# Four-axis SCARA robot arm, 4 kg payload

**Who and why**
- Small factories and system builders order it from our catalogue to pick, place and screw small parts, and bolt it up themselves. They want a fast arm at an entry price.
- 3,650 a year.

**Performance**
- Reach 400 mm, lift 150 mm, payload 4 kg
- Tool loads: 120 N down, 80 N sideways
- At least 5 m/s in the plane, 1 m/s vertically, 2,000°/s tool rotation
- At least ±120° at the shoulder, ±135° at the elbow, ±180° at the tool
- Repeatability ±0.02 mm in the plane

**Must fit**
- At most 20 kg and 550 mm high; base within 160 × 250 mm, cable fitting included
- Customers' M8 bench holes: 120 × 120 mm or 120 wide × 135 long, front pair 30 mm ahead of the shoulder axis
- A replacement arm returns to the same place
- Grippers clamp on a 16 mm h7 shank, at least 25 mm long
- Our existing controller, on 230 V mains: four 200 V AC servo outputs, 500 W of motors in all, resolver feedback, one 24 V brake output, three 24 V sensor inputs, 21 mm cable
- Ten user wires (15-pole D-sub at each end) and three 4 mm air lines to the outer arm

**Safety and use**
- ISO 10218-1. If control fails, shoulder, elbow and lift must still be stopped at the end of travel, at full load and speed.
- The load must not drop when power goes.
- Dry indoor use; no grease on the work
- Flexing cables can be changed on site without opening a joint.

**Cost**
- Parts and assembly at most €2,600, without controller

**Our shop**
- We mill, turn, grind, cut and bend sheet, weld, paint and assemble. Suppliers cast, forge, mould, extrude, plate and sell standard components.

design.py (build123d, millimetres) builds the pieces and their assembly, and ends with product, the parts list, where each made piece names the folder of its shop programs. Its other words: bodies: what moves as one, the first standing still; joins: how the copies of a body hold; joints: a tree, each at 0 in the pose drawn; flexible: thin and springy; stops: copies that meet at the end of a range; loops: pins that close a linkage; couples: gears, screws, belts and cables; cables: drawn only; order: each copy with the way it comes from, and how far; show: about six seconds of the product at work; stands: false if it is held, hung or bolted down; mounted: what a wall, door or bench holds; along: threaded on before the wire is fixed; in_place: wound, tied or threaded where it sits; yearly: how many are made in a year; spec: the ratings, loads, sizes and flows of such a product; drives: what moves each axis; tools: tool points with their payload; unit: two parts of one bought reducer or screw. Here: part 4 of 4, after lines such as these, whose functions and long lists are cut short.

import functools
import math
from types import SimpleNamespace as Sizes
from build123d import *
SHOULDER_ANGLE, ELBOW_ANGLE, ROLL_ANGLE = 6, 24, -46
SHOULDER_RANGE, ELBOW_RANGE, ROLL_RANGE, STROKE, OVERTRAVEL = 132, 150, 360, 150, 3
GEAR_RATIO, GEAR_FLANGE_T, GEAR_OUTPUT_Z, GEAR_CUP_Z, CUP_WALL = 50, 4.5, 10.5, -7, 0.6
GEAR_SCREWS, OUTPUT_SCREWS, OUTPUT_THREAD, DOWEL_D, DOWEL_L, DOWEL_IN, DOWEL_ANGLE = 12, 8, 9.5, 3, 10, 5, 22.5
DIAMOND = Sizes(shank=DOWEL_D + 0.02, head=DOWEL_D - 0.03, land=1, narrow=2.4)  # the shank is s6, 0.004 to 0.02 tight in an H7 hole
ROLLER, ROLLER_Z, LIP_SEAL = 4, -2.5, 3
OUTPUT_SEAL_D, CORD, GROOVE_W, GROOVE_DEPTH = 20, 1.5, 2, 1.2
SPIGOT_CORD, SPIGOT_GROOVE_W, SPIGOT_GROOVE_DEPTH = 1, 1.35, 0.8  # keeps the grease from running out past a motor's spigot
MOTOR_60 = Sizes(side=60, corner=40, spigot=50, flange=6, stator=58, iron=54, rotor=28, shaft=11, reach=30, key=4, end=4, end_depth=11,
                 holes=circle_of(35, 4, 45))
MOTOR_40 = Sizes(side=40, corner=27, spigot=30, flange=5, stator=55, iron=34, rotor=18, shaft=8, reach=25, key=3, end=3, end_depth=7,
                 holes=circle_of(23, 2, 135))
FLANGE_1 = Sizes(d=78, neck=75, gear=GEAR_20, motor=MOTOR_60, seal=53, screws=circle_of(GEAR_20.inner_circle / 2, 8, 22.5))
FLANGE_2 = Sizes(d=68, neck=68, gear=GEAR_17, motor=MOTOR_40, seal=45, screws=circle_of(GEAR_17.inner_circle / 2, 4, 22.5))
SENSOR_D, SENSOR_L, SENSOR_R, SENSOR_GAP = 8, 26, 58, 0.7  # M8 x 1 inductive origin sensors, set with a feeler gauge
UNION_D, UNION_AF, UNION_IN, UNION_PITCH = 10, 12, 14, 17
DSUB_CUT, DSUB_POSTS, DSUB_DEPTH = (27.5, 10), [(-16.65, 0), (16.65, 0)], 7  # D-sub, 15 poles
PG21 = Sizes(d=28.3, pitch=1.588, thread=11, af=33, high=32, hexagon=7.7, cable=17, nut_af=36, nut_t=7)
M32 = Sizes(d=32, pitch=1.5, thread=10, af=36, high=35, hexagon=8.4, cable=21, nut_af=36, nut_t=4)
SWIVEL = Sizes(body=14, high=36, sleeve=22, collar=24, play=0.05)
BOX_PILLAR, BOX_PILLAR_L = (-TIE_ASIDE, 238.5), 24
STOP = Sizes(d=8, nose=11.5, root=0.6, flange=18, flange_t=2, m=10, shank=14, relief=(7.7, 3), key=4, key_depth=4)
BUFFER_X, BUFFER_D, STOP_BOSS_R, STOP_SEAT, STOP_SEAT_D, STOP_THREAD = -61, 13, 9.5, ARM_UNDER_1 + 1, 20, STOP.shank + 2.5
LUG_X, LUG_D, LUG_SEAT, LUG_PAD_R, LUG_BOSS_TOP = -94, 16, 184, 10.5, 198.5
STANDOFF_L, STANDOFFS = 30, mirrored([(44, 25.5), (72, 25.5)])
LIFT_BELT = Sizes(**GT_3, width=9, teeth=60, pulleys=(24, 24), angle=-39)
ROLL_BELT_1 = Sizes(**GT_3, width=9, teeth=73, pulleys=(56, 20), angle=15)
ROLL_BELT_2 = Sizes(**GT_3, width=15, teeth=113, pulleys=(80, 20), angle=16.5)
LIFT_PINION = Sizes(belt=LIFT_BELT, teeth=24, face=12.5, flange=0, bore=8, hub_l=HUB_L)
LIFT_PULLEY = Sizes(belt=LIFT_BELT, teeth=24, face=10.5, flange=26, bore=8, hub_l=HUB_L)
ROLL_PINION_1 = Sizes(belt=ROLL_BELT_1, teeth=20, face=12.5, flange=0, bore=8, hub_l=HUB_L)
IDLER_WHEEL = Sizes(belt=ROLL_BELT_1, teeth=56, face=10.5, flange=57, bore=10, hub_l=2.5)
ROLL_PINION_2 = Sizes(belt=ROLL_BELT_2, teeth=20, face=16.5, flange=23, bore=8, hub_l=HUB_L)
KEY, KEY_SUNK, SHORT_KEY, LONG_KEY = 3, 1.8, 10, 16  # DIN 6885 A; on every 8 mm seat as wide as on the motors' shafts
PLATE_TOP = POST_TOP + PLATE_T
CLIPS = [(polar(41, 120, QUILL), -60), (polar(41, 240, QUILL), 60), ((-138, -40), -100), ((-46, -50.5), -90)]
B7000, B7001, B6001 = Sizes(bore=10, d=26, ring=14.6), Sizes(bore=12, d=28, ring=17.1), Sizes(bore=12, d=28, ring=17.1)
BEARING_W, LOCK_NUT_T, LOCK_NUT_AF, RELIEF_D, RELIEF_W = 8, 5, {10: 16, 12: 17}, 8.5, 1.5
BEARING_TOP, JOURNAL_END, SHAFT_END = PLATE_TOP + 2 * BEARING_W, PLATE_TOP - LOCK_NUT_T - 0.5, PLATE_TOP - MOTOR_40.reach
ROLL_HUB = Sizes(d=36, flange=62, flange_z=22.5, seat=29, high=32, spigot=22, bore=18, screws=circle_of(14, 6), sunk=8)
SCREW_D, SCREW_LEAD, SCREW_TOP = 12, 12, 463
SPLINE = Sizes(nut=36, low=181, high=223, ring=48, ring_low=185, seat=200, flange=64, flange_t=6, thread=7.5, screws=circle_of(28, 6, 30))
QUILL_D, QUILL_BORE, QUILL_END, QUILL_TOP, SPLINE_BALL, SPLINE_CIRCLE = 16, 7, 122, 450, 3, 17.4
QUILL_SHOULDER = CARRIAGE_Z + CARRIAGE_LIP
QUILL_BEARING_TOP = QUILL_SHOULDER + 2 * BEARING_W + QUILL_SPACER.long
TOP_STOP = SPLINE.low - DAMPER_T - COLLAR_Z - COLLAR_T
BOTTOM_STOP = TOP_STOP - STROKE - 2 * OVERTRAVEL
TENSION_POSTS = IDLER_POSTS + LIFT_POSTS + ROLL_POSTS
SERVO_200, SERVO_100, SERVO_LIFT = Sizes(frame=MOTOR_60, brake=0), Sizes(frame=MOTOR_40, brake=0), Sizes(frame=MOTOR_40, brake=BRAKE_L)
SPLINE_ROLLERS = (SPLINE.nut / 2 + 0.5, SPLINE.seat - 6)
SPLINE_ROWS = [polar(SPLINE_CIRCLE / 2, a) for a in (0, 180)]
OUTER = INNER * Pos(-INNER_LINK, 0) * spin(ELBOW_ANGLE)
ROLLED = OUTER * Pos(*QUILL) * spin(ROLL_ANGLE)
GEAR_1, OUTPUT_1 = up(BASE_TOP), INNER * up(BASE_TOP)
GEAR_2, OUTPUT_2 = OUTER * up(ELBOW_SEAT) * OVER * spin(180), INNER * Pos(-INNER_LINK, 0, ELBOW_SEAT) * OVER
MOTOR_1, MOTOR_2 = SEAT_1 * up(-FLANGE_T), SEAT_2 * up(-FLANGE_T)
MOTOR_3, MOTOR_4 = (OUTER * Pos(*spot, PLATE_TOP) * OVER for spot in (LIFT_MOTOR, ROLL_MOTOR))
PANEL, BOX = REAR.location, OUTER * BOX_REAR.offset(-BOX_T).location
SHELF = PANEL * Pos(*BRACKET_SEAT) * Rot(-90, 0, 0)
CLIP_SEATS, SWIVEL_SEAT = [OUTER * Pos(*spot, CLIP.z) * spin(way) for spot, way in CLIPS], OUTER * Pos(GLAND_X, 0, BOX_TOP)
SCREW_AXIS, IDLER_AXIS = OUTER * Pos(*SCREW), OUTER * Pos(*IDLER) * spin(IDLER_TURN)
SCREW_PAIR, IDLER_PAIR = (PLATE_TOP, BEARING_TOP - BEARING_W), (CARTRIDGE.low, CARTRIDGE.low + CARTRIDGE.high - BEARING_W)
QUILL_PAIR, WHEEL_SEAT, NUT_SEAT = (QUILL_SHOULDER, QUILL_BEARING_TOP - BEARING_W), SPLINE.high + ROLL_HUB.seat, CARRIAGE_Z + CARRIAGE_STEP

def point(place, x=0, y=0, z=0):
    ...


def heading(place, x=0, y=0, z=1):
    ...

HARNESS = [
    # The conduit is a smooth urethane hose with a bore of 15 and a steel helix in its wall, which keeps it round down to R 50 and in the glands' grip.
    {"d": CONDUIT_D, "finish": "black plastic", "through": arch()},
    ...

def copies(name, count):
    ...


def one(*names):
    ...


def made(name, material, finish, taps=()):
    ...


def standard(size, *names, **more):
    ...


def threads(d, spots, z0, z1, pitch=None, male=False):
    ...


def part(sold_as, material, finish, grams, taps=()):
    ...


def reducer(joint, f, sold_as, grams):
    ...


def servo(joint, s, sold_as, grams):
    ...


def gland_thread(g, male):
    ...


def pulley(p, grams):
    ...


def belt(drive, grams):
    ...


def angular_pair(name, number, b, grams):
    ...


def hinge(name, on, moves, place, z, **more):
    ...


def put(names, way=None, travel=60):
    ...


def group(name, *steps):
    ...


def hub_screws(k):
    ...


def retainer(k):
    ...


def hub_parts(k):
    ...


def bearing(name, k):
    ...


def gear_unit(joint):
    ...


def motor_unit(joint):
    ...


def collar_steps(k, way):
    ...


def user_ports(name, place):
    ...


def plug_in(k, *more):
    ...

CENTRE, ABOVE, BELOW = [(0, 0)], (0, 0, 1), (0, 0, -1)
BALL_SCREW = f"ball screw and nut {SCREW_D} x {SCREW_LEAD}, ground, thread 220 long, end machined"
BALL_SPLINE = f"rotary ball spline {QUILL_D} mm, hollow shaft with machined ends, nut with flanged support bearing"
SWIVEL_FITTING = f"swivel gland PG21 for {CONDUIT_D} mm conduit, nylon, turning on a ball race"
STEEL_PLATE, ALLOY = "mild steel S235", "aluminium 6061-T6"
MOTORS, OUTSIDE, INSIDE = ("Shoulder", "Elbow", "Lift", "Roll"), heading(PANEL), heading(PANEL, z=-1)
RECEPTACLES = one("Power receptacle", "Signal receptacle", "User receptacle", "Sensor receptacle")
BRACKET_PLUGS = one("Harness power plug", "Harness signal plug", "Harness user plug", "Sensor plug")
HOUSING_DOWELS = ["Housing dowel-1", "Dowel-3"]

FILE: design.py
SMALL_SERVO = "AC servo motor 200 V 100 W, 0.32 N m, 40 mm face, keyed shaft with M3 end thread"

product = {
    "name": "Four-axis SCARA robot, 400 mm reach",
    "yearly": 3650,
    "pieces": {
        **made("Base", "cast iron", "white paint"),
        **made("Inner arm", "aluminium A380", "white paint", threads(STOP.m, [(BUFFER_X, 0)], STOP_SEAT, STOP_SEAT + STOP_THREAD)),
        **made("Frame", "aluminium A380", "white paint", threads(STOP.m, [(LUG_X, 0)], LUG_SEAT, LUG_BOSS_TOP)),
        **made("Cover", "ABS", "white plastic"), **made("Bottom plate", STEEL_PLATE, "zinc steel"), **made("Rear panel", "steel DC01", "white paint"),
        **made("Shoulder cap", STEEL_PLATE, "white paint"), **made("Elbow cap", STEEL_PLATE, "white paint"),
        **made("User box", "steel DC01", "white paint"), **made("Stop buffer", "TPU", "white plastic"), **made("Elbow buffer", "TPU", "white plastic"),
        **made("Stop pin", "steel C45", "white paint", threads(STOP.m, CENTRE, -STOP.relief[1], -STOP.shank, male=True)),
        **made("Shoulder flange", ALLOY, "aluminium"), **made("Elbow flange", ALLOY, "aluminium"), **made("End washer", STEEL_PLATE, "zinc steel"),
        **made("Elbow end washer", STEEL_PLATE, "zinc steel"), **made("Pulley washer", STEEL_PLATE, "zinc steel"),
        **made("Idler plate", STEEL_PLATE, "zinc steel"), **made("Lift motor plate", STEEL_PLATE, "zinc steel"),
        **made("Roll motor plate", STEEL_PLATE, "zinc steel"), **made("Connector bracket", "steel DC01", "zinc steel"),
        **made("Screw bearing cap", ALLOY, "aluminium"), **made("Quill bearing cap", "steel C45", "blackened steel"),
        **made("Screw housing", ALLOY, "aluminium"), **made("Bearing cartridge", ALLOY, "aluminium"), **made("Idler shaft", "steel C45", "bright steel"),
        **made("Roll hub", ALLOY, "aluminium"), **made("Carriage", ALLOY, "aluminium"),
        **made("Stop collar", "steel C45", "nickel"), **made("Damper", "rubber NBR", "black rubber"),
        **made("Shaft spacer", "steel C45", "bright steel"), **made("Quill spacer", "steel C45", "bright steel"),
        **made("Carriage spacer", "steel C45", "bright steel"),
        **made("Junction board", "FR4", "green plastic"),

        **reducer("Shoulder", FLANGE_1, "strain wave reducer unit, size 20, 50 to 1, 25 N m, with crossed roller bearing", (370, 110, 12, 2, 285, 30, 112)),
        **reducer("Elbow", FLANGE_2, "strain wave reducer unit, size 17, 50 to 1, 16 N m, with crossed roller bearing", (295, 78, 10, 2, 192, 23, 80)),
        **servo("Shoulder", SERVO_200, "AC servo motor 200 V 200 W, 0.64 N m, 60 mm face, keyed shaft with oil seal, with resolver", (270, 480, 220, 130)),
        **servo("Elbow", SERVO_100, f"{SMALL_SERVO} and oil seal, with resolver", (150, 220, 115, 85)),
        **servo("Lift", SERVO_LIFT, f"{SMALL_SERVO}, with resolver and 24 V 6 W spring brake", (150, 220, 125, 85, 270)),
        **servo("Roll", SERVO_100, f"{SMALL_SERVO}, with resolver", (150, 220, 115, 85)),
        "Ball screw": part(BALL_SCREW, "bearing steel", "bright steel", 215, threads(B7000.bore, CENTRE, JOURNAL_END, PLATE_TOP + 0.5 - RELIEF_W, 1, True)
                           + threads(MOTOR_40.end, CENTRE, SHAFT_END, SHAFT_END + MOTOR_40.end_depth)),
        "Ball nut": part(BALL_SCREW, "bearing steel", "grey steel", 110),
        "Quill": part(BALL_SPLINE, "bearing steel", "chrome", 385, threads(B7001.bore, CENTRE, QUILL_TOP, QUILL_BEARING_TOP - 1, 1, True)),
        "Spline nut": part(BALL_SPLINE, "bearing steel", "grey steel", 255, threads(3, ROLL_HUB.screws, SPLINE.high, SPLINE.high - 8)),
        "Spline flange": part(BALL_SPLINE, "bearing steel", "grey steel", 178), "Spline rollers": part(BALL_SPLINE, "bearing steel", "bright steel", 9),
        "Lift motor pulley": pulley(LIFT_PINION, 12), "Lift pulley": pulley(LIFT_PULLEY, 13), "Roll motor pulley": pulley(ROLL_PINION_1, 8),
        "Idler wheel": pulley(IDLER_WHEEL, 71), "Idler pulley": pulley(ROLL_PINION_2, 12),
        "Roll wheel": part("belt pulley 3GT, 3 mm pitch, 80 grooves, 15 wide, 40 mm bore, six counterbored holes", "aluminium 6061", "aluminium", 134),
        "Lift belt": belt(LIFT_BELT, 4), "First roll belt": belt(ROLL_BELT_1, 5), "Second roll belt": belt(ROLL_BELT_2, 12),
        **{f"{name} key": part(f"parallel key DIN6885 A {KEY} x {KEY} x {length}, steel C45", "steel C45", "bright steel", grams)
           for name, length, grams in (("Short", SHORT_KEY, 0.7), ("Long", LONG_KEY, 1.1))},
        **standard("BEARING 6001", "Idler bearing inner ring", "Idler bearing outer ring"),
        **angular_pair("Screw", 7000, B7000, (5, 14)), **angular_pair("Quill", 7001, B7001, (7, 15)),
        "Lock nut": part("self-locking bearing nut M10 x 1", "steel", "blackened steel", 5, threads(10, CENTRE, 0, LOCK_NUT_T, 1)),
        "Quill lock nut": part("self-locking bearing nut M12 x 1", "steel", "blackened steel", 5, threads(12, CENTRE, 0, LOCK_NUT_T, 1)),
        **standard(f"ORING {OUTPUT_SEAL_D}x{CORD}", "Output seal"), **standard(f"ORING {FLANGE_1.seal}x{CORD}", "Shoulder flange seal"),
        **standard(f"ORING {FLANGE_2.seal}x{CORD}", "Elbow flange seal"),
        **standard(f"ORING {MOTOR_60.spigot}x{SPIGOT_CORD}", "Shoulder motor seal"), **standard(f"ORING {MOTOR_40.spigot}x{SPIGOT_CORD}", "Elbow motor seal"),

        "Robot cable gland": part("dome-nut cable gland M32 for the 21 mm robot cable, nylon, IP68", "PA6", "black plastic", 34, gland_thread(M32, True)),
        "Robot cable gland nut": part("hex lock nut M32x1.5, 36 across flats, 4 high", "brass", "nickel", 11, gland_thread(M32, False)),
        "Conduit gland": part("cable gland PG21, cable 13 to 18 mm, nylon, IP68", "PA6", "black plastic", 26, gland_thread(PG21, True)),
        "Conduit swivel body": part(SWIVEL_FITTING, "PA6", "black plastic", 14, gland_thread(PG21, True)),
        "Conduit swivel sleeve": part(SWIVEL_FITTING, "PA6", "black plastic", 22),
        "Conduit gland nut": part("locknut PG21, nylon", "PA6", "black plastic", 4, gland_thread(PG21, False)),
        **{f"{end} union": part("push-in bulkhead union M10 x 1 for 4 mm tube", "brass", "nickel", 11,
                                threads(UNION_D, CENTRE, 0, 2.5 - UNION_IN, 1, True)) for end in ("Base", "Arm")},
        **{f"{end} union nut": part("panel nut M10 x 1, 12 across flats", "brass", "nickel", 1, threads(UNION_D, CENTRE, 0, 3, 1))
           for end in ("Base", "Arm")},
        **{f"{end} user socket": part("D-sub socket, 15 poles, 3 A, with M3 nuts", "steel and PBT", "tin", 10, threads(3, DSUB_POSTS, 0, -5))
           for end in ("Base", "Arm")},
        **{f"{end} jack post": part("D-sub jack post M3", "brass", "nickel", 1, threads(3, CENTRE, 0, -6, male=True)) for end in ("Base", "Arm")},
        "Power plug": part("keyed crimp plug for servo motor power, 4 poles, 250 V 5 A", "PA6", "black plastic", 3),
        "Resolver plug": part("keyed crimp plug for a resolver, 6 poles and screen", "PA6", "black plastic", 2),
        "Brake plug": part("keyed crimp plug for a motor brake, 2 poles", "PA6", "black plastic", 2),
        "Power receptacle": part("snap-in panel receptacle, 12 crimp contacts, 600 V 9 A", "PA6", "white plastic", 4),
        "Signal receptacle": part("snap-in panel receptacle, 30 crimp contacts at 2 mm pitch, 1 A", "PA6", "black plastic", 3),
        "Harness power plug": part("keyed crimp plug, 12 poles, 600 V 9 A", "PA6", "white plastic", 5),
        "Harness signal plug": part("keyed crimp plug, 30 poles at 2 mm pitch, 1 A", "PA6", "black plastic", 4),
        "User receptacle": part("snap-in panel receptacle, 10 crimp contacts at 2 mm pitch, 3 A", "PA6", "black plastic", 2),
        "Harness user plug": part("keyed crimp plug, 10 poles at 2 mm pitch, 3 A", "PA6", "black plastic", 2),
        "Sensor receptacle": part("snap-in panel receptacle, 3 crimp contacts at 2 mm pitch, 1 A", "PA6", "black plastic", 1),
        "Sensor plug": part("keyed crimp plug, 3 poles at 2 mm pitch, 1 A", "PA6", "black plastic", 1),
        "Origin sensor": part("inductive proximity sensor M8 x 1, 24 V, range 2 mm", "brass", "nickel", 8,
                              threads(SENSOR_D, CENTRE, -1.2, -SENSOR_L, 1, True)),
        "Cable tie": part("cable tie 3.6 x 150, screw eye M4, nylon, 180 N", "PA6", "black plastic", 0.8),
        "Motor tie": {**part("cable tie 3.6 x 200, heat-stabilised nylon, 180 N", "PA6", "black plastic", 1), "flexible": True},
        "Lead clip": part("cable clamp, P-clip for a 2.5 mm lead, hole for M3, nylon", "PA6", "black plastic", 0.3),
        "Box pillar": part(f"brass hexagon pillar M4 x {BOX_PILLAR_L}, threaded through", "brass", "brass", 6, threads(4, CENTRE, 0, BOX_PILLAR_L)),
        "Earth terminal": part("crimp ring terminal M4, 0.5-1.5 mm2", "copper, tinned", "tin", 0.6),
        "Standoff": part("brass hexagon pillar M4 x 30, with an 8 mm stud", "brass", "brass", 11,
                         threads(4, CENTRE, 0, -8, male=True) + threads(4, CENTRE, STANDOFF_L, STANDOFF_L - 8)),

        # Toothed washers lock the earth joints and carry the earth through the paint. Screws that neither sit on one nor hold the cover get thread locker
        **{f"{place} washer": part("toothed lock washer DIN 6798 A 4.3", "spring steel", "zinc steel", 0.2)
           for place in ("Foot earth", "Panel", "Earth", "Frame earth", "Box")},
        **standard("ISO7089 M4", "Tension washer"),
        **standard("ISO4762 M3x8", "Board screw", "Clip screw", "Elbow shaft screw"), **standard("ISO4762 M3x12", "Shoulder ring screw", "Elbow ring screw"),
        **standard("ISO4762 M3x10", "Shoulder washer screw", "Elbow washer screw", "Idler cartridge screw"),
        **standard("ISO4762 M3x10", "Cover screw", finish="zinc steel"),  # with a nylon patch to DIN 267-28, fitted dry
        **standard("ISO4762 M3x16", "Shoulder flange screw", "Elbow flange screw", "Wheel screw"), **standard("ISO4762 M3x30", "Roll hub screw"),
        **standard("ISO4762 M4x10", "Lift motor screw", "Roll motor screw"), **standard("ISO4762 M4x16", "Ball nut screw", "Support screw"),
        **standard("ISO4762 M4x12", "Shoulder motor screw", "Elbow motor screw", "Shaft screw", "Clamp screw", "Spline screw", "Tension screw"),
        **standard("ISO4762 M4x14", "Shoulder output screw", "Elbow output screw"),
        **standard("ISO7380 M4x8", "Foot earth screw", "Panel screw", "Frame earth screw", "Box screw", "Tie screw", finish="zinc steel"),
        **standard("ISO7380 M4x8", "Origin dog", finish="blackened steel"),
        **standard("ISO7380 M4x10", "Bracket screw", finish="zinc steel"), **standard("ISO7380 M4x12", "Earth stud", finish="zinc steel"),
        **standard("ISO7380 M3x6", "Roll dog"), **standard("ISO7380 M3x8", "Pulley screw"),
        **standard("ISO7380 M3x10", "Housing cap screw", "Carriage cap screw"),
        **standard("ISO10642 M3x8", "Bottom screw", "Shoulder cap screw", "Elbow cap screw", finish="zinc steel"),
        **standard("ISO4026 M4x4", "Hub set screw"), **standard("ISO4026 M5x8", "Collar set screw"),
        **standard("ISO4032 M4", "Earth nut", "Bracket nut"), **standard("ISO4035 M8x1", "Sensor nut"),
        **standard(f"ISO2338 {DOWEL_D}x{DOWEL_L}", "Housing dowel"),
        "Dowel": part(f"diamond dowel pin {DOWEL_D} s6 x {DOWEL_L}, hardened and ground, head {DIAMOND.head:g}", "steel", "bright steel", 0.5),
    },
    "bodies": {
        "base": ["Base-1"],
        "shoulder rotor": [*one("Shoulder rotor", "Shoulder wave generator", "End washer", "Shaft screw"), *copies("Shoulder washer screw", 3)],
        "inner arm": [*one("Inner arm", "Shoulder output ring", "Shoulder flexspline", "Elbow output ring", "Elbow flexspline", "Stop buffer", "Stop pin"),
                      *copies("Output seal", 2), *copies("Dowel", 2), *one("Shoulder cap", "Elbow cap"), *copies("Origin dog", 2),
                      *copies("Shoulder cap screw", 4), *copies("Elbow cap screw", 4),
                      *copies("Shoulder output screw", OUTPUT_SCREWS), *copies("Elbow output screw", OUTPUT_SCREWS)],
        "outer arm": [*one("Frame", "Cover", "Elbow reducer housing", "Elbow circular spline", "Elbow crossed rollers", "Elbow lip seal", "Elbow flange",
                           "Elbow flange seal", "Elbow motor seal", "Spline flange", "Spline rollers", "Screw housing", "Screw bearing cap",
                           "Bearing cartridge", "Idler plate", "Lift motor plate", "Roll motor plate", "Lift brake", "Brake plug", "Lift belt",
                           "First roll belt", "Second roll belt", "Junction board", "Frame earth washer", "Frame earth screw", "User box", "Box pillar",
                           "Conduit swivel body", "Conduit gland nut", "Arm user socket", "Elbow buffer", "Motor tie"),
                      *one(*(f"{joint} {name}" for joint in MOTORS[1:] for name in ("motor case", "stator", "resolver"))),
                      *copies("Power plug", 4)[1:], *copies("Resolver plug", 4)[1:], "Origin sensor-2", "Origin sensor-3", "Sensor nut-2", "Sensor nut-3",
                      "Earth terminal-3", "Stop pin-2", "Cable tie-2", "Tie screw-2", "Housing dowel-1", "Dowel-3",
                      *(copy for name, count in {"Elbow ring screw": GEAR_SCREWS, "Elbow flange screw": 4, "Elbow motor screw": 2, "Spline screw": 6,
                                                 "Support screw": 4, "Housing cap screw": 4, "Idler cartridge screw": 3,
                                                 "Screw bearing outer ring": 2, "Idler bearing outer ring": 2, "Tension screw": len(TENSION_POSTS),
                                                 "Tension washer": len(TENSION_POSTS), "Lift motor screw": 2, "Roll motor screw": 2, "Board screw": 2,
                                                 "Standoff": 4, "Box washer": 5, "Box screw": 5, "Arm union": 3, "Arm union nut": 3, "Arm jack post": 2,
                                                 "Lead clip": len(CLIPS), "Clip screw": len(CLIPS), "Cover screw": 4}.items() for copy in copies(name, count))],
        "elbow rotor": [*one("Elbow rotor", "Elbow wave generator", "Elbow end washer", "Elbow shaft screw"), *copies("Elbow washer screw", 3)],
        "carriage": [*one("Carriage", "Carriage spacer", "Quill bearing cap", "Ball nut"), *copies("Quill bearing outer ring", 2),
                     *copies("Carriage cap screw", 4), *copies("Ball nut screw", 4)],
        "quill": [*one("Quill", "Quill spacer", "Quill lock nut"), *copies("Quill bearing inner ring", 2), *copies("Stop collar", 2),
                  *copies("Clamp screw", 2), *copies("Collar set screw", 2)],
        "spline nut": [*one("Spline nut", "Roll hub", "Roll wheel", "Roll dog"), *copies("Roll hub screw", 6), *copies("Wheel screw", 6), *copies("Damper", 2)],
        "ball screw": [*one("Ball screw", "Lock nut", "Lift pulley", "Short key"), *hub_parts(1), *copies("Screw bearing inner ring", 2)],
        "lift rotor": [*one("Lift rotor", "Lift motor pulley"), *hub_parts(0)],
        "idler": [*one("Idler shaft", "Idler wheel", "Idler pulley", "Shaft spacer", "Long key"), "Short key-2", *hub_parts(3),
                  *copies("Idler bearing inner ring", 2)],
        "roll rotor": [*one("Roll rotor", "Roll motor pulley"), *hub_parts(2)],
        "conduit swivel": one("Conduit swivel sleeve"),
    },
    "joins": [
        *([dowel, "Inner arm-1", "press"] for dowel in copies("Dowel", 2)), *([dowel, "Frame-1", "press"] for dowel in HOUSING_DOWELS),
        ["Stop buffer-1", "Stop pin-1", "glue"], ["Elbow buffer-1", "Stop pin-2", "glue"], ["Motor tie-1", "Elbow motor case-1", "tie"],
        ["Damper-1", "Spline nut-1", "glue"], ["Damper-2", "Roll hub-1", "glue"],
        *([collar, "Quill-1", "clamp"] for collar in copies("Stop collar", 2)),
        *([f"{plug} plug-{k + 1}", f"{joint} {name}-1", "press"] for k, joint in enumerate(MOTORS)
          for plug, name in (("Power", "motor case"), ("Resolver", "resolver"))),
        ["Brake plug-1", "Lift brake-1", "press"],
        *([plug, receptacle, "press"] for plug, receptacle in zip(BRACKET_PLUGS, RECEPTACLES)),
        *([receptacle, "Connector bracket-1", "snap"] for receptacle in RECEPTACLES),
    ],
    "joints": [
        hinge("shoulder", "base", "inner arm", GEAR_1, ROLLER_Z, range=[-SHOULDER_RANGE - SHOULDER_ANGLE, SHOULDER_RANGE - SHOULDER_ANGLE]),
        hinge("elbow", "inner arm", "outer arm", GEAR_2, ROLLER_Z, range=[-ELBOW_RANGE - ELBOW_ANGLE, ELBOW_RANGE - ELBOW_ANGLE]),
        {**hinge("lift", "outer arm", "carriage", SCREW_AXIS, NUT_SEAT, range=[BOTTOM_STOP + OVERTRAVEL, TOP_STOP - OVERTRAVEL]), "type": "slide"},
        hinge("roll", "carriage", "quill", ROLLED, QUILL_SHOULDER + BEARING_W, range=[-ROLL_RANGE, ROLL_RANGE]),
        hinge("shoulder rotor", "base", "shoulder rotor", MOTOR_1, 0), hinge("elbow rotor", "outer arm", "elbow rotor", MOTOR_2, 0),
        hinge("ball screw", "outer arm", "ball screw", SCREW_AXIS, PLATE_TOP + BEARING_W), hinge("lift rotor", "outer arm", "lift rotor", MOTOR_3, 0),
        hinge("spline nut", "outer arm", "spline nut", ROLLED, SPLINE_ROLLERS[1]), hinge("idler", "outer arm", "idler", IDLER_AXIS, IDLER_PAIR[1]),
        hinge("roll rotor", "outer arm", "roll rotor", MOTOR_4, 0),
        hinge("conduit swivel", "outer arm", "conduit swivel", SWIVEL_SEAT, SWIVEL.body / 2, slack=True),
    ],
    # The ranges are the controller's: the stops lie 3 degrees beyond those of shoulder and elbow, and OVERTRAVEL beyond the lift's
    "stops": [{"joint": "lift", "at": TOP_STOP, "between": ["Stop collar-1", "Damper-1"]},
              {"joint": "lift", "at": BOTTOM_STOP, "between": ["Stop collar-2", "Damper-2"]}],
    "loops": [{"type": "slot", "between": ["quill", "spline nut"], "at": list(point(ROLLED, *SPLINE_ROWS[0], SPLINE.seat)),
               "axis": heading(ROLLED, 1, 0, 0), "along": [0, 0, 1]}],
    "couples": [
        {"follows": "shoulder rotor", "drive": "shoulder", "ratio": -GEAR_RATIO, "between": one("Shoulder wave generator", "Shoulder flexspline"),
         "unit": True},
        {"follows": "elbow rotor", "drive": "elbow", "ratio": GEAR_RATIO, "between": one("Elbow wave generator", "Elbow flexspline"), "unit": True},
        {"follows": "ball screw", "drive": "lift", "ratio": -360 / SCREW_LEAD, "between": one("Ball screw", "Ball nut"), "unit": True},
        {"follows": "lift rotor", "drive": "ball screw", "between": one("Lift motor pulley", "Lift pulley"), "belt": "Lift belt-1"},
        {"follows": "idler", "drive": "spline nut", "between": one("Idler pulley", "Roll wheel"), "belt": "Second roll belt-1"},
        {"follows": "roll rotor", "drive": "idler", "between": one("Roll motor pulley", "Idler wheel"), "belt": "First roll belt-1"},
    ],
    "drives": [
        {"joint": "shoulder", "by": one("Shoulder stator", "Shoulder rotor"), "rated": 25, "peak": 56, "speed": 600},
        {"joint": "elbow", "by": one("Elbow stator", "Elbow rotor"), "rated": 12.5, "peak": 34, "speed": 600},
        {"joint": "lift", "by": one("Lift stator", "Lift rotor"), "rated": 140, "peak": 420, "speed": 1100, "brake": True},
        {"joint": "roll", "by": one("Roll stator", "Roll rotor"), "rated": 3.3, "peak": 9.8, "speed": 2600},
    ],
    "tools": [{"on": "Quill-1", "at": list(point(ROLLED, z=QUILL_END)), "payload_kg": 4}],
    # The controller (200 to 230 V, 1000 VA) stands apart, with the fuses and each motor's overload trip; its robot cable enters by the rear gland.
    # Its two-channel stop is of category 1: the amplifiers brake all axes inside their ranges, then motor and brake power are cut. Without power,
    # dynamic brake relays short the windings. Until the origins are found, the tool runs at 250 mm/s at most, which brings under 1 J to a stop pin.
    # Three-phase 200 V from its four servo amplifiers: shoulder 1.5 A (4.5 peak), elbow, lift and roll 1.1 A each (3.3 peak);
    # one lead of 4 x 0.3 mm2 (three phases and earth) to each motor's power plug.
    # Resolvers: 7 V, 30 mA from its four converters; three screened pairs to each motor's resolver plug.
    # The shoulder's leads branch off in the base; those of the outer arm pass the power and the signal receptacle on the connector bracket.
    # 24 V, 0.1 A for three origin sensors, each on an input: the shoulder's through the sensor receptacle, those of elbow and roll through J1, J3 and J4
    # of the junction board.
    # 24 V, 0.25 A from its brake output through J1 and J2 of the board to the lift brake. The board's suppressor lets the coil swing to 40 V at
    # switch-off, so that the brake closes in about 20 ms.
    # There is no fan: the motors' heat leaves through their flanges and plates into base and frame.
    # Earth, 0.75 mm2: to one stud on the rear panel, and from a second on to the frame; toothed washers bond panel, base and user box, and the foot
    # has its own screw.
    # For the user: ten 0.2 mm2 wires and three 4 mm tubes from the rear panel to the user box; the wires pass the user receptacle.
    "cables": HARNESS,
    "order": [
        put("Base-1"), put("Foot earth washer-1", ABOVE, 150), put("Foot earth screw-1", ABOVE, 150),
        {"put": ["Cable tie-1"], "path": [[2, 0, 0], [0, 0, -130]]}, put("Tie screw-1", (1, 0, 0)),
        put(gear_unit("Shoulder"), ABOVE), put(copies("Shoulder ring screw", GEAR_SCREWS), ABOVE),
        put("Shoulder flange seal-1", BELOW, 130), put("Shoulder flange-1", BELOW, 130), put(copies("Shoulder flange screw", 8), BELOW, 130),

        group("shoulder motor", put(motor_unit("Shoulder")), put("Shoulder motor seal-1", ABOVE), put("Shoulder wave generator-1", ABOVE),
              put("End washer-1", ABOVE), put(["Shaft screw-1", *copies("Shoulder washer screw", 3)], ABOVE)),
        put("@shoulder motor", BELOW, 150), put(copies("Shoulder motor screw", 4), BELOW, 130),

        # The diamond pins are pressed into the bare arm from its pockets, head first and flush, with an anvil on the reducer's seat
        group("inner arm", put("Inner arm-1"), put("Dowel-1", ABOVE), put("Dowel-2", BELOW), put(["Stop pin-1", "Origin dog-1"], BELOW),
              put("Stop buffer-1", BELOW), put("Origin dog-2", ABOVE)),
        put("Output seal-1", ABOVE), put("@inner arm", ABOVE, 80), put(copies("Shoulder output screw", OUTPUT_SCREWS), ABOVE),
        put("Shoulder cap-1", ABOVE), put(copies("Shoulder cap screw", 4), ABOVE),
        # The shoulder's sensor is screwed in, set against its dog and locked while the base is open below and behind
        put("Origin sensor-1", BELOW, 150), put("Sensor nut-1", BELOW, 150),

        group("elbow motor", put(motor_unit("Elbow")), put("Elbow motor seal-1", BELOW), put("Elbow flange-1", BELOW),
              put(copies("Elbow motor screw", 2), ABOVE, 110), put("Elbow flange seal-1", BELOW),
              put("Elbow wave generator-1", BELOW), put("Elbow end washer-1", BELOW), put(["Elbow shaft screw-1", *copies("Elbow washer screw", 3)], BELOW)),
        group("screw housing", put("Screw housing-1"), put(bearing("Screw", 1), ABOVE), put(bearing("Screw", 2), ABOVE), put("Screw bearing cap-1", ABOVE),
              put(copies("Housing cap screw", 4), ABOVE), put("Origin sensor-3", BELOW), put("Sensor nut-3", ABOVE)),
        group("screw support", put(one("Ball screw", "Ball nut")), put("@screw housing", BELOW), put("Lock nut-1", BELOW),
              put("Short key-1", heading(SCREW_AXIS, 1, 0, 0), 10), put("Lift pulley-1", BELOW), *retainer(1), *hub_screws(1)),
        group("idler", put("Idler shaft-1"), put(bearing("Idler", 2), BELOW), put("Shaft spacer-1", BELOW), put("Bearing cartridge-1", BELOW),
              put(bearing("Idler", 1), BELOW), put("Idler plate-1", BELOW), put(copies("Idler cartridge screw", 3), ABOVE),
              put(["Short key-2", "Long key-1"], heading(IDLER_AXIS, 1, 0, 0), 10), put("Idler wheel-1", BELOW), *retainer(3),
              put("Idler pulley-1", ABOVE), *hub_screws(3)),
        group("lift motor", put([*motor_unit("Lift"), "Lift brake-1"]), put("Lift motor plate-1", BELOW),
              put(copies("Lift motor screw", 2), ABOVE, 130), put("Lift motor pulley-1", BELOW), *retainer(0), *hub_screws(0)),
        group("roll motor", put(motor_unit("Roll")), put("Roll motor plate-1", BELOW), put(copies("Roll motor screw", 2), ABOVE, 110),
              put("Roll motor pulley-1", BELOW), *retainer(2), *hub_screws(2)),
        group("roll hub", put("Roll hub-1"), put("Roll dog-1", BELOW)),
        # The harness is made up on the bench, and is fitted and changed as one: user box, swivel, conduit and the base's gland are threaded on before
        # its plugs are crimped
        group("harness", put("User box-1"), *user_ports("Arm", BOX), put(one("Conduit swivel body", "Conduit swivel sleeve"), ABOVE),
              put("Conduit gland nut-1", BELOW),
              put("Box washer-5", heading(BOX)), put("Box screw-5", heading(BOX)),
              *(put(name, heading(BOX, z=-1)) for name in ("Box pillar-1", "Cable tie-2", "Tie screw-2"))),
        group("outer arm", put("Frame-1"), put("Stop pin-2", BELOW), put("Elbow buffer-1", BELOW),
              put(HOUSING_DOWELS, ABOVE), put("Origin sensor-2", BELOW), put("Sensor nut-2", ABOVE),
              put(gear_unit("Elbow"), BELOW), put(copies("Elbow ring screw", GEAR_SCREWS), BELOW),
              put("Output seal-2", BELOW), put("@elbow motor", ABOVE), put(copies("Elbow flange screw", 4), ABOVE, 110),
              put(one("Quill", "Spline nut", "Spline flange", "Spline rollers"), ABOVE, 190), put(copies("Spline screw", 6), ABOVE, 260),
              put("Damper-1", BELOW, 70), put(copies("Lead clip", len(CLIPS)), ABOVE, 260), put(copies("Clip screw", len(CLIPS)), ABOVE, 260),
              # The belts are endless. Idler and ball screw come down with theirs looped on, and each motor's pulley slips into its loop
              put("@idler", ABOVE, 270), put("@screw support", ABOVE, 260), put(copies("Support screw", 4), ABOVE, 260),
              put("@lift motor", ABOVE, 270), put("@roll motor", ABOVE, 270), {"put": one("Lift belt", "First roll belt"), "in_place": "threaded"},
              put(copies("Tension washer", len(TENSION_POSTS)), ABOVE, 260), put(copies("Tension screw", len(TENSION_POSTS)), ABOVE, 260),
              put("@roll hub", ABOVE, 260), put(copies("Roll hub screw", 6), ABOVE, 260),
              {"put": ["Roll wheel-1"], "path": [[0, 0, 10], heading(OUTER, -7, 0, 0), [0, 0, 220]]}, put(copies("Wheel screw", 6), ABOVE, 260),
              # The second roll belt drops over quill and ball screw; the plates' screws are tightened once the belts are tensioned
              {"put": ["Second roll belt-1"], "in_place": "threaded"}, put("Damper-2", ABOVE, 220), *collar_steps(2, ABOVE), *collar_steps(1, BELOW),
              put("Carriage-1", ABOVE), put(bearing("Quill", 1), ABOVE), put(one("Quill spacer", "Carriage spacer"), ABOVE), put(bearing("Quill", 2), ABOVE),
              put("Quill lock nut-1", ABOVE), put("Quill bearing cap-1", ABOVE), put(copies("Carriage cap screw", 4), ABOVE),
              {"put": copies("Ball nut screw", 4), "path": [[0, 0, -30], heading(OUTER, 80, 0, 0)]},
              put("Junction board-1", ABOVE, 260), put(copies("Board screw", 2), ABOVE, 260), put(copies("Standoff", 4), ABOVE, 260)),
        put("@outer arm", ABOVE, 80), put(copies("Elbow output screw", OUTPUT_SCREWS), BELOW), put("Elbow cap-1", BELOW),
        put(copies("Elbow cap screw", 4), BELOW),

        put("@harness", ABOVE, 270), put(copies("Box washer", 4), ABOVE, 260), put(copies("Box screw", 4), ABOVE, 260),
        put("Earth terminal-3", ABOVE, 260), put("Frame earth washer-1", ABOVE, 260), put("Frame earth screw-1", ABOVE, 260),
        plug_in(2), plug_in(3, "Brake plug-1"), plug_in(4), {"put": ["Motor tie-1"], "in_place": "tied"},
        # The harness's other end goes down through the deck. Its gland is screwed in before the dome nut grips, and the tie is pulled tight through
        # the rear window. Then all is plugged with the panel held 80 outside, and the loops fold in behind it
        put("Conduit gland-1", ABOVE), {"put": one("Power plug", "Resolver plug"), "path": [[30, 0, 0], [0, 0, -70]]},
        group("rear panel", put("Rear panel-1"), put("Robot cable gland-1", OUTSIDE), put("Robot cable gland nut-1", INSIDE), *user_ports("Base", PANEL),
              put(copies("Panel washer", 8)[4:], OUTSIDE), put([*copies("Earth stud", 2), *copies("Bracket screw", 2)], OUTSIDE),
              *(put(names, INSIDE) for names in (copies("Earth washer", 2), copies("Earth nut", 2), copies("Earth terminal", 2), copies("Earth washer", 4)[2:],
                                                 copies("Earth nut", 4)[2:], "Connector bracket-1", copies("Bracket nut", 2))),
              put(RECEPTACLES, heading(SHELF), 25), put(BRACKET_PLUGS, heading(SHELF), 20)),
        put("@rear panel", OUTSIDE, 80), put(copies("Panel washer", 4), OUTSIDE),
        put(copies("Panel screw", 4), OUTSIDE), put("Bottom plate-1", BELOW), put(copies("Bottom screw", 4), BELOW),
        put("Cover-1", ABOVE, 280), put(copies("Cover screw", 4), ABOVE, 300),
    ],
    "show": [
        {"move": {"shoulder": 62, "elbow": 48, "roll": 180}, "seconds": 1},
        {"move": {"lift": -105}, "seconds": 0.6},
        {"move": {"lift": 0}, "seconds": 0.6},
        {"move": {"shoulder": -48, "elbow": -84, "roll": -180}, "seconds": 1.6},
        {"move": {"lift": -105}, "seconds": 0.6},
        {"move": {"lift": 0}, "seconds": 0.6},
        {"move": {"shoulder": 0, "elbow": 0, "roll": 0}, "seconds": 1},
    ],
    "spec": {"grams": 17000, "volts": 230, "watts": 500,
             "loads": [{"on": "Quill-1", "newtons": newtons, "way": way, "at": list(point(ROLLED, z=QUILL_END))}
                       for newtons, way in ((120, [0, 0, -1]), (80, [0, 1, 0]))]},
    "stands": False,
    "mounted": ["Base-1"],
}
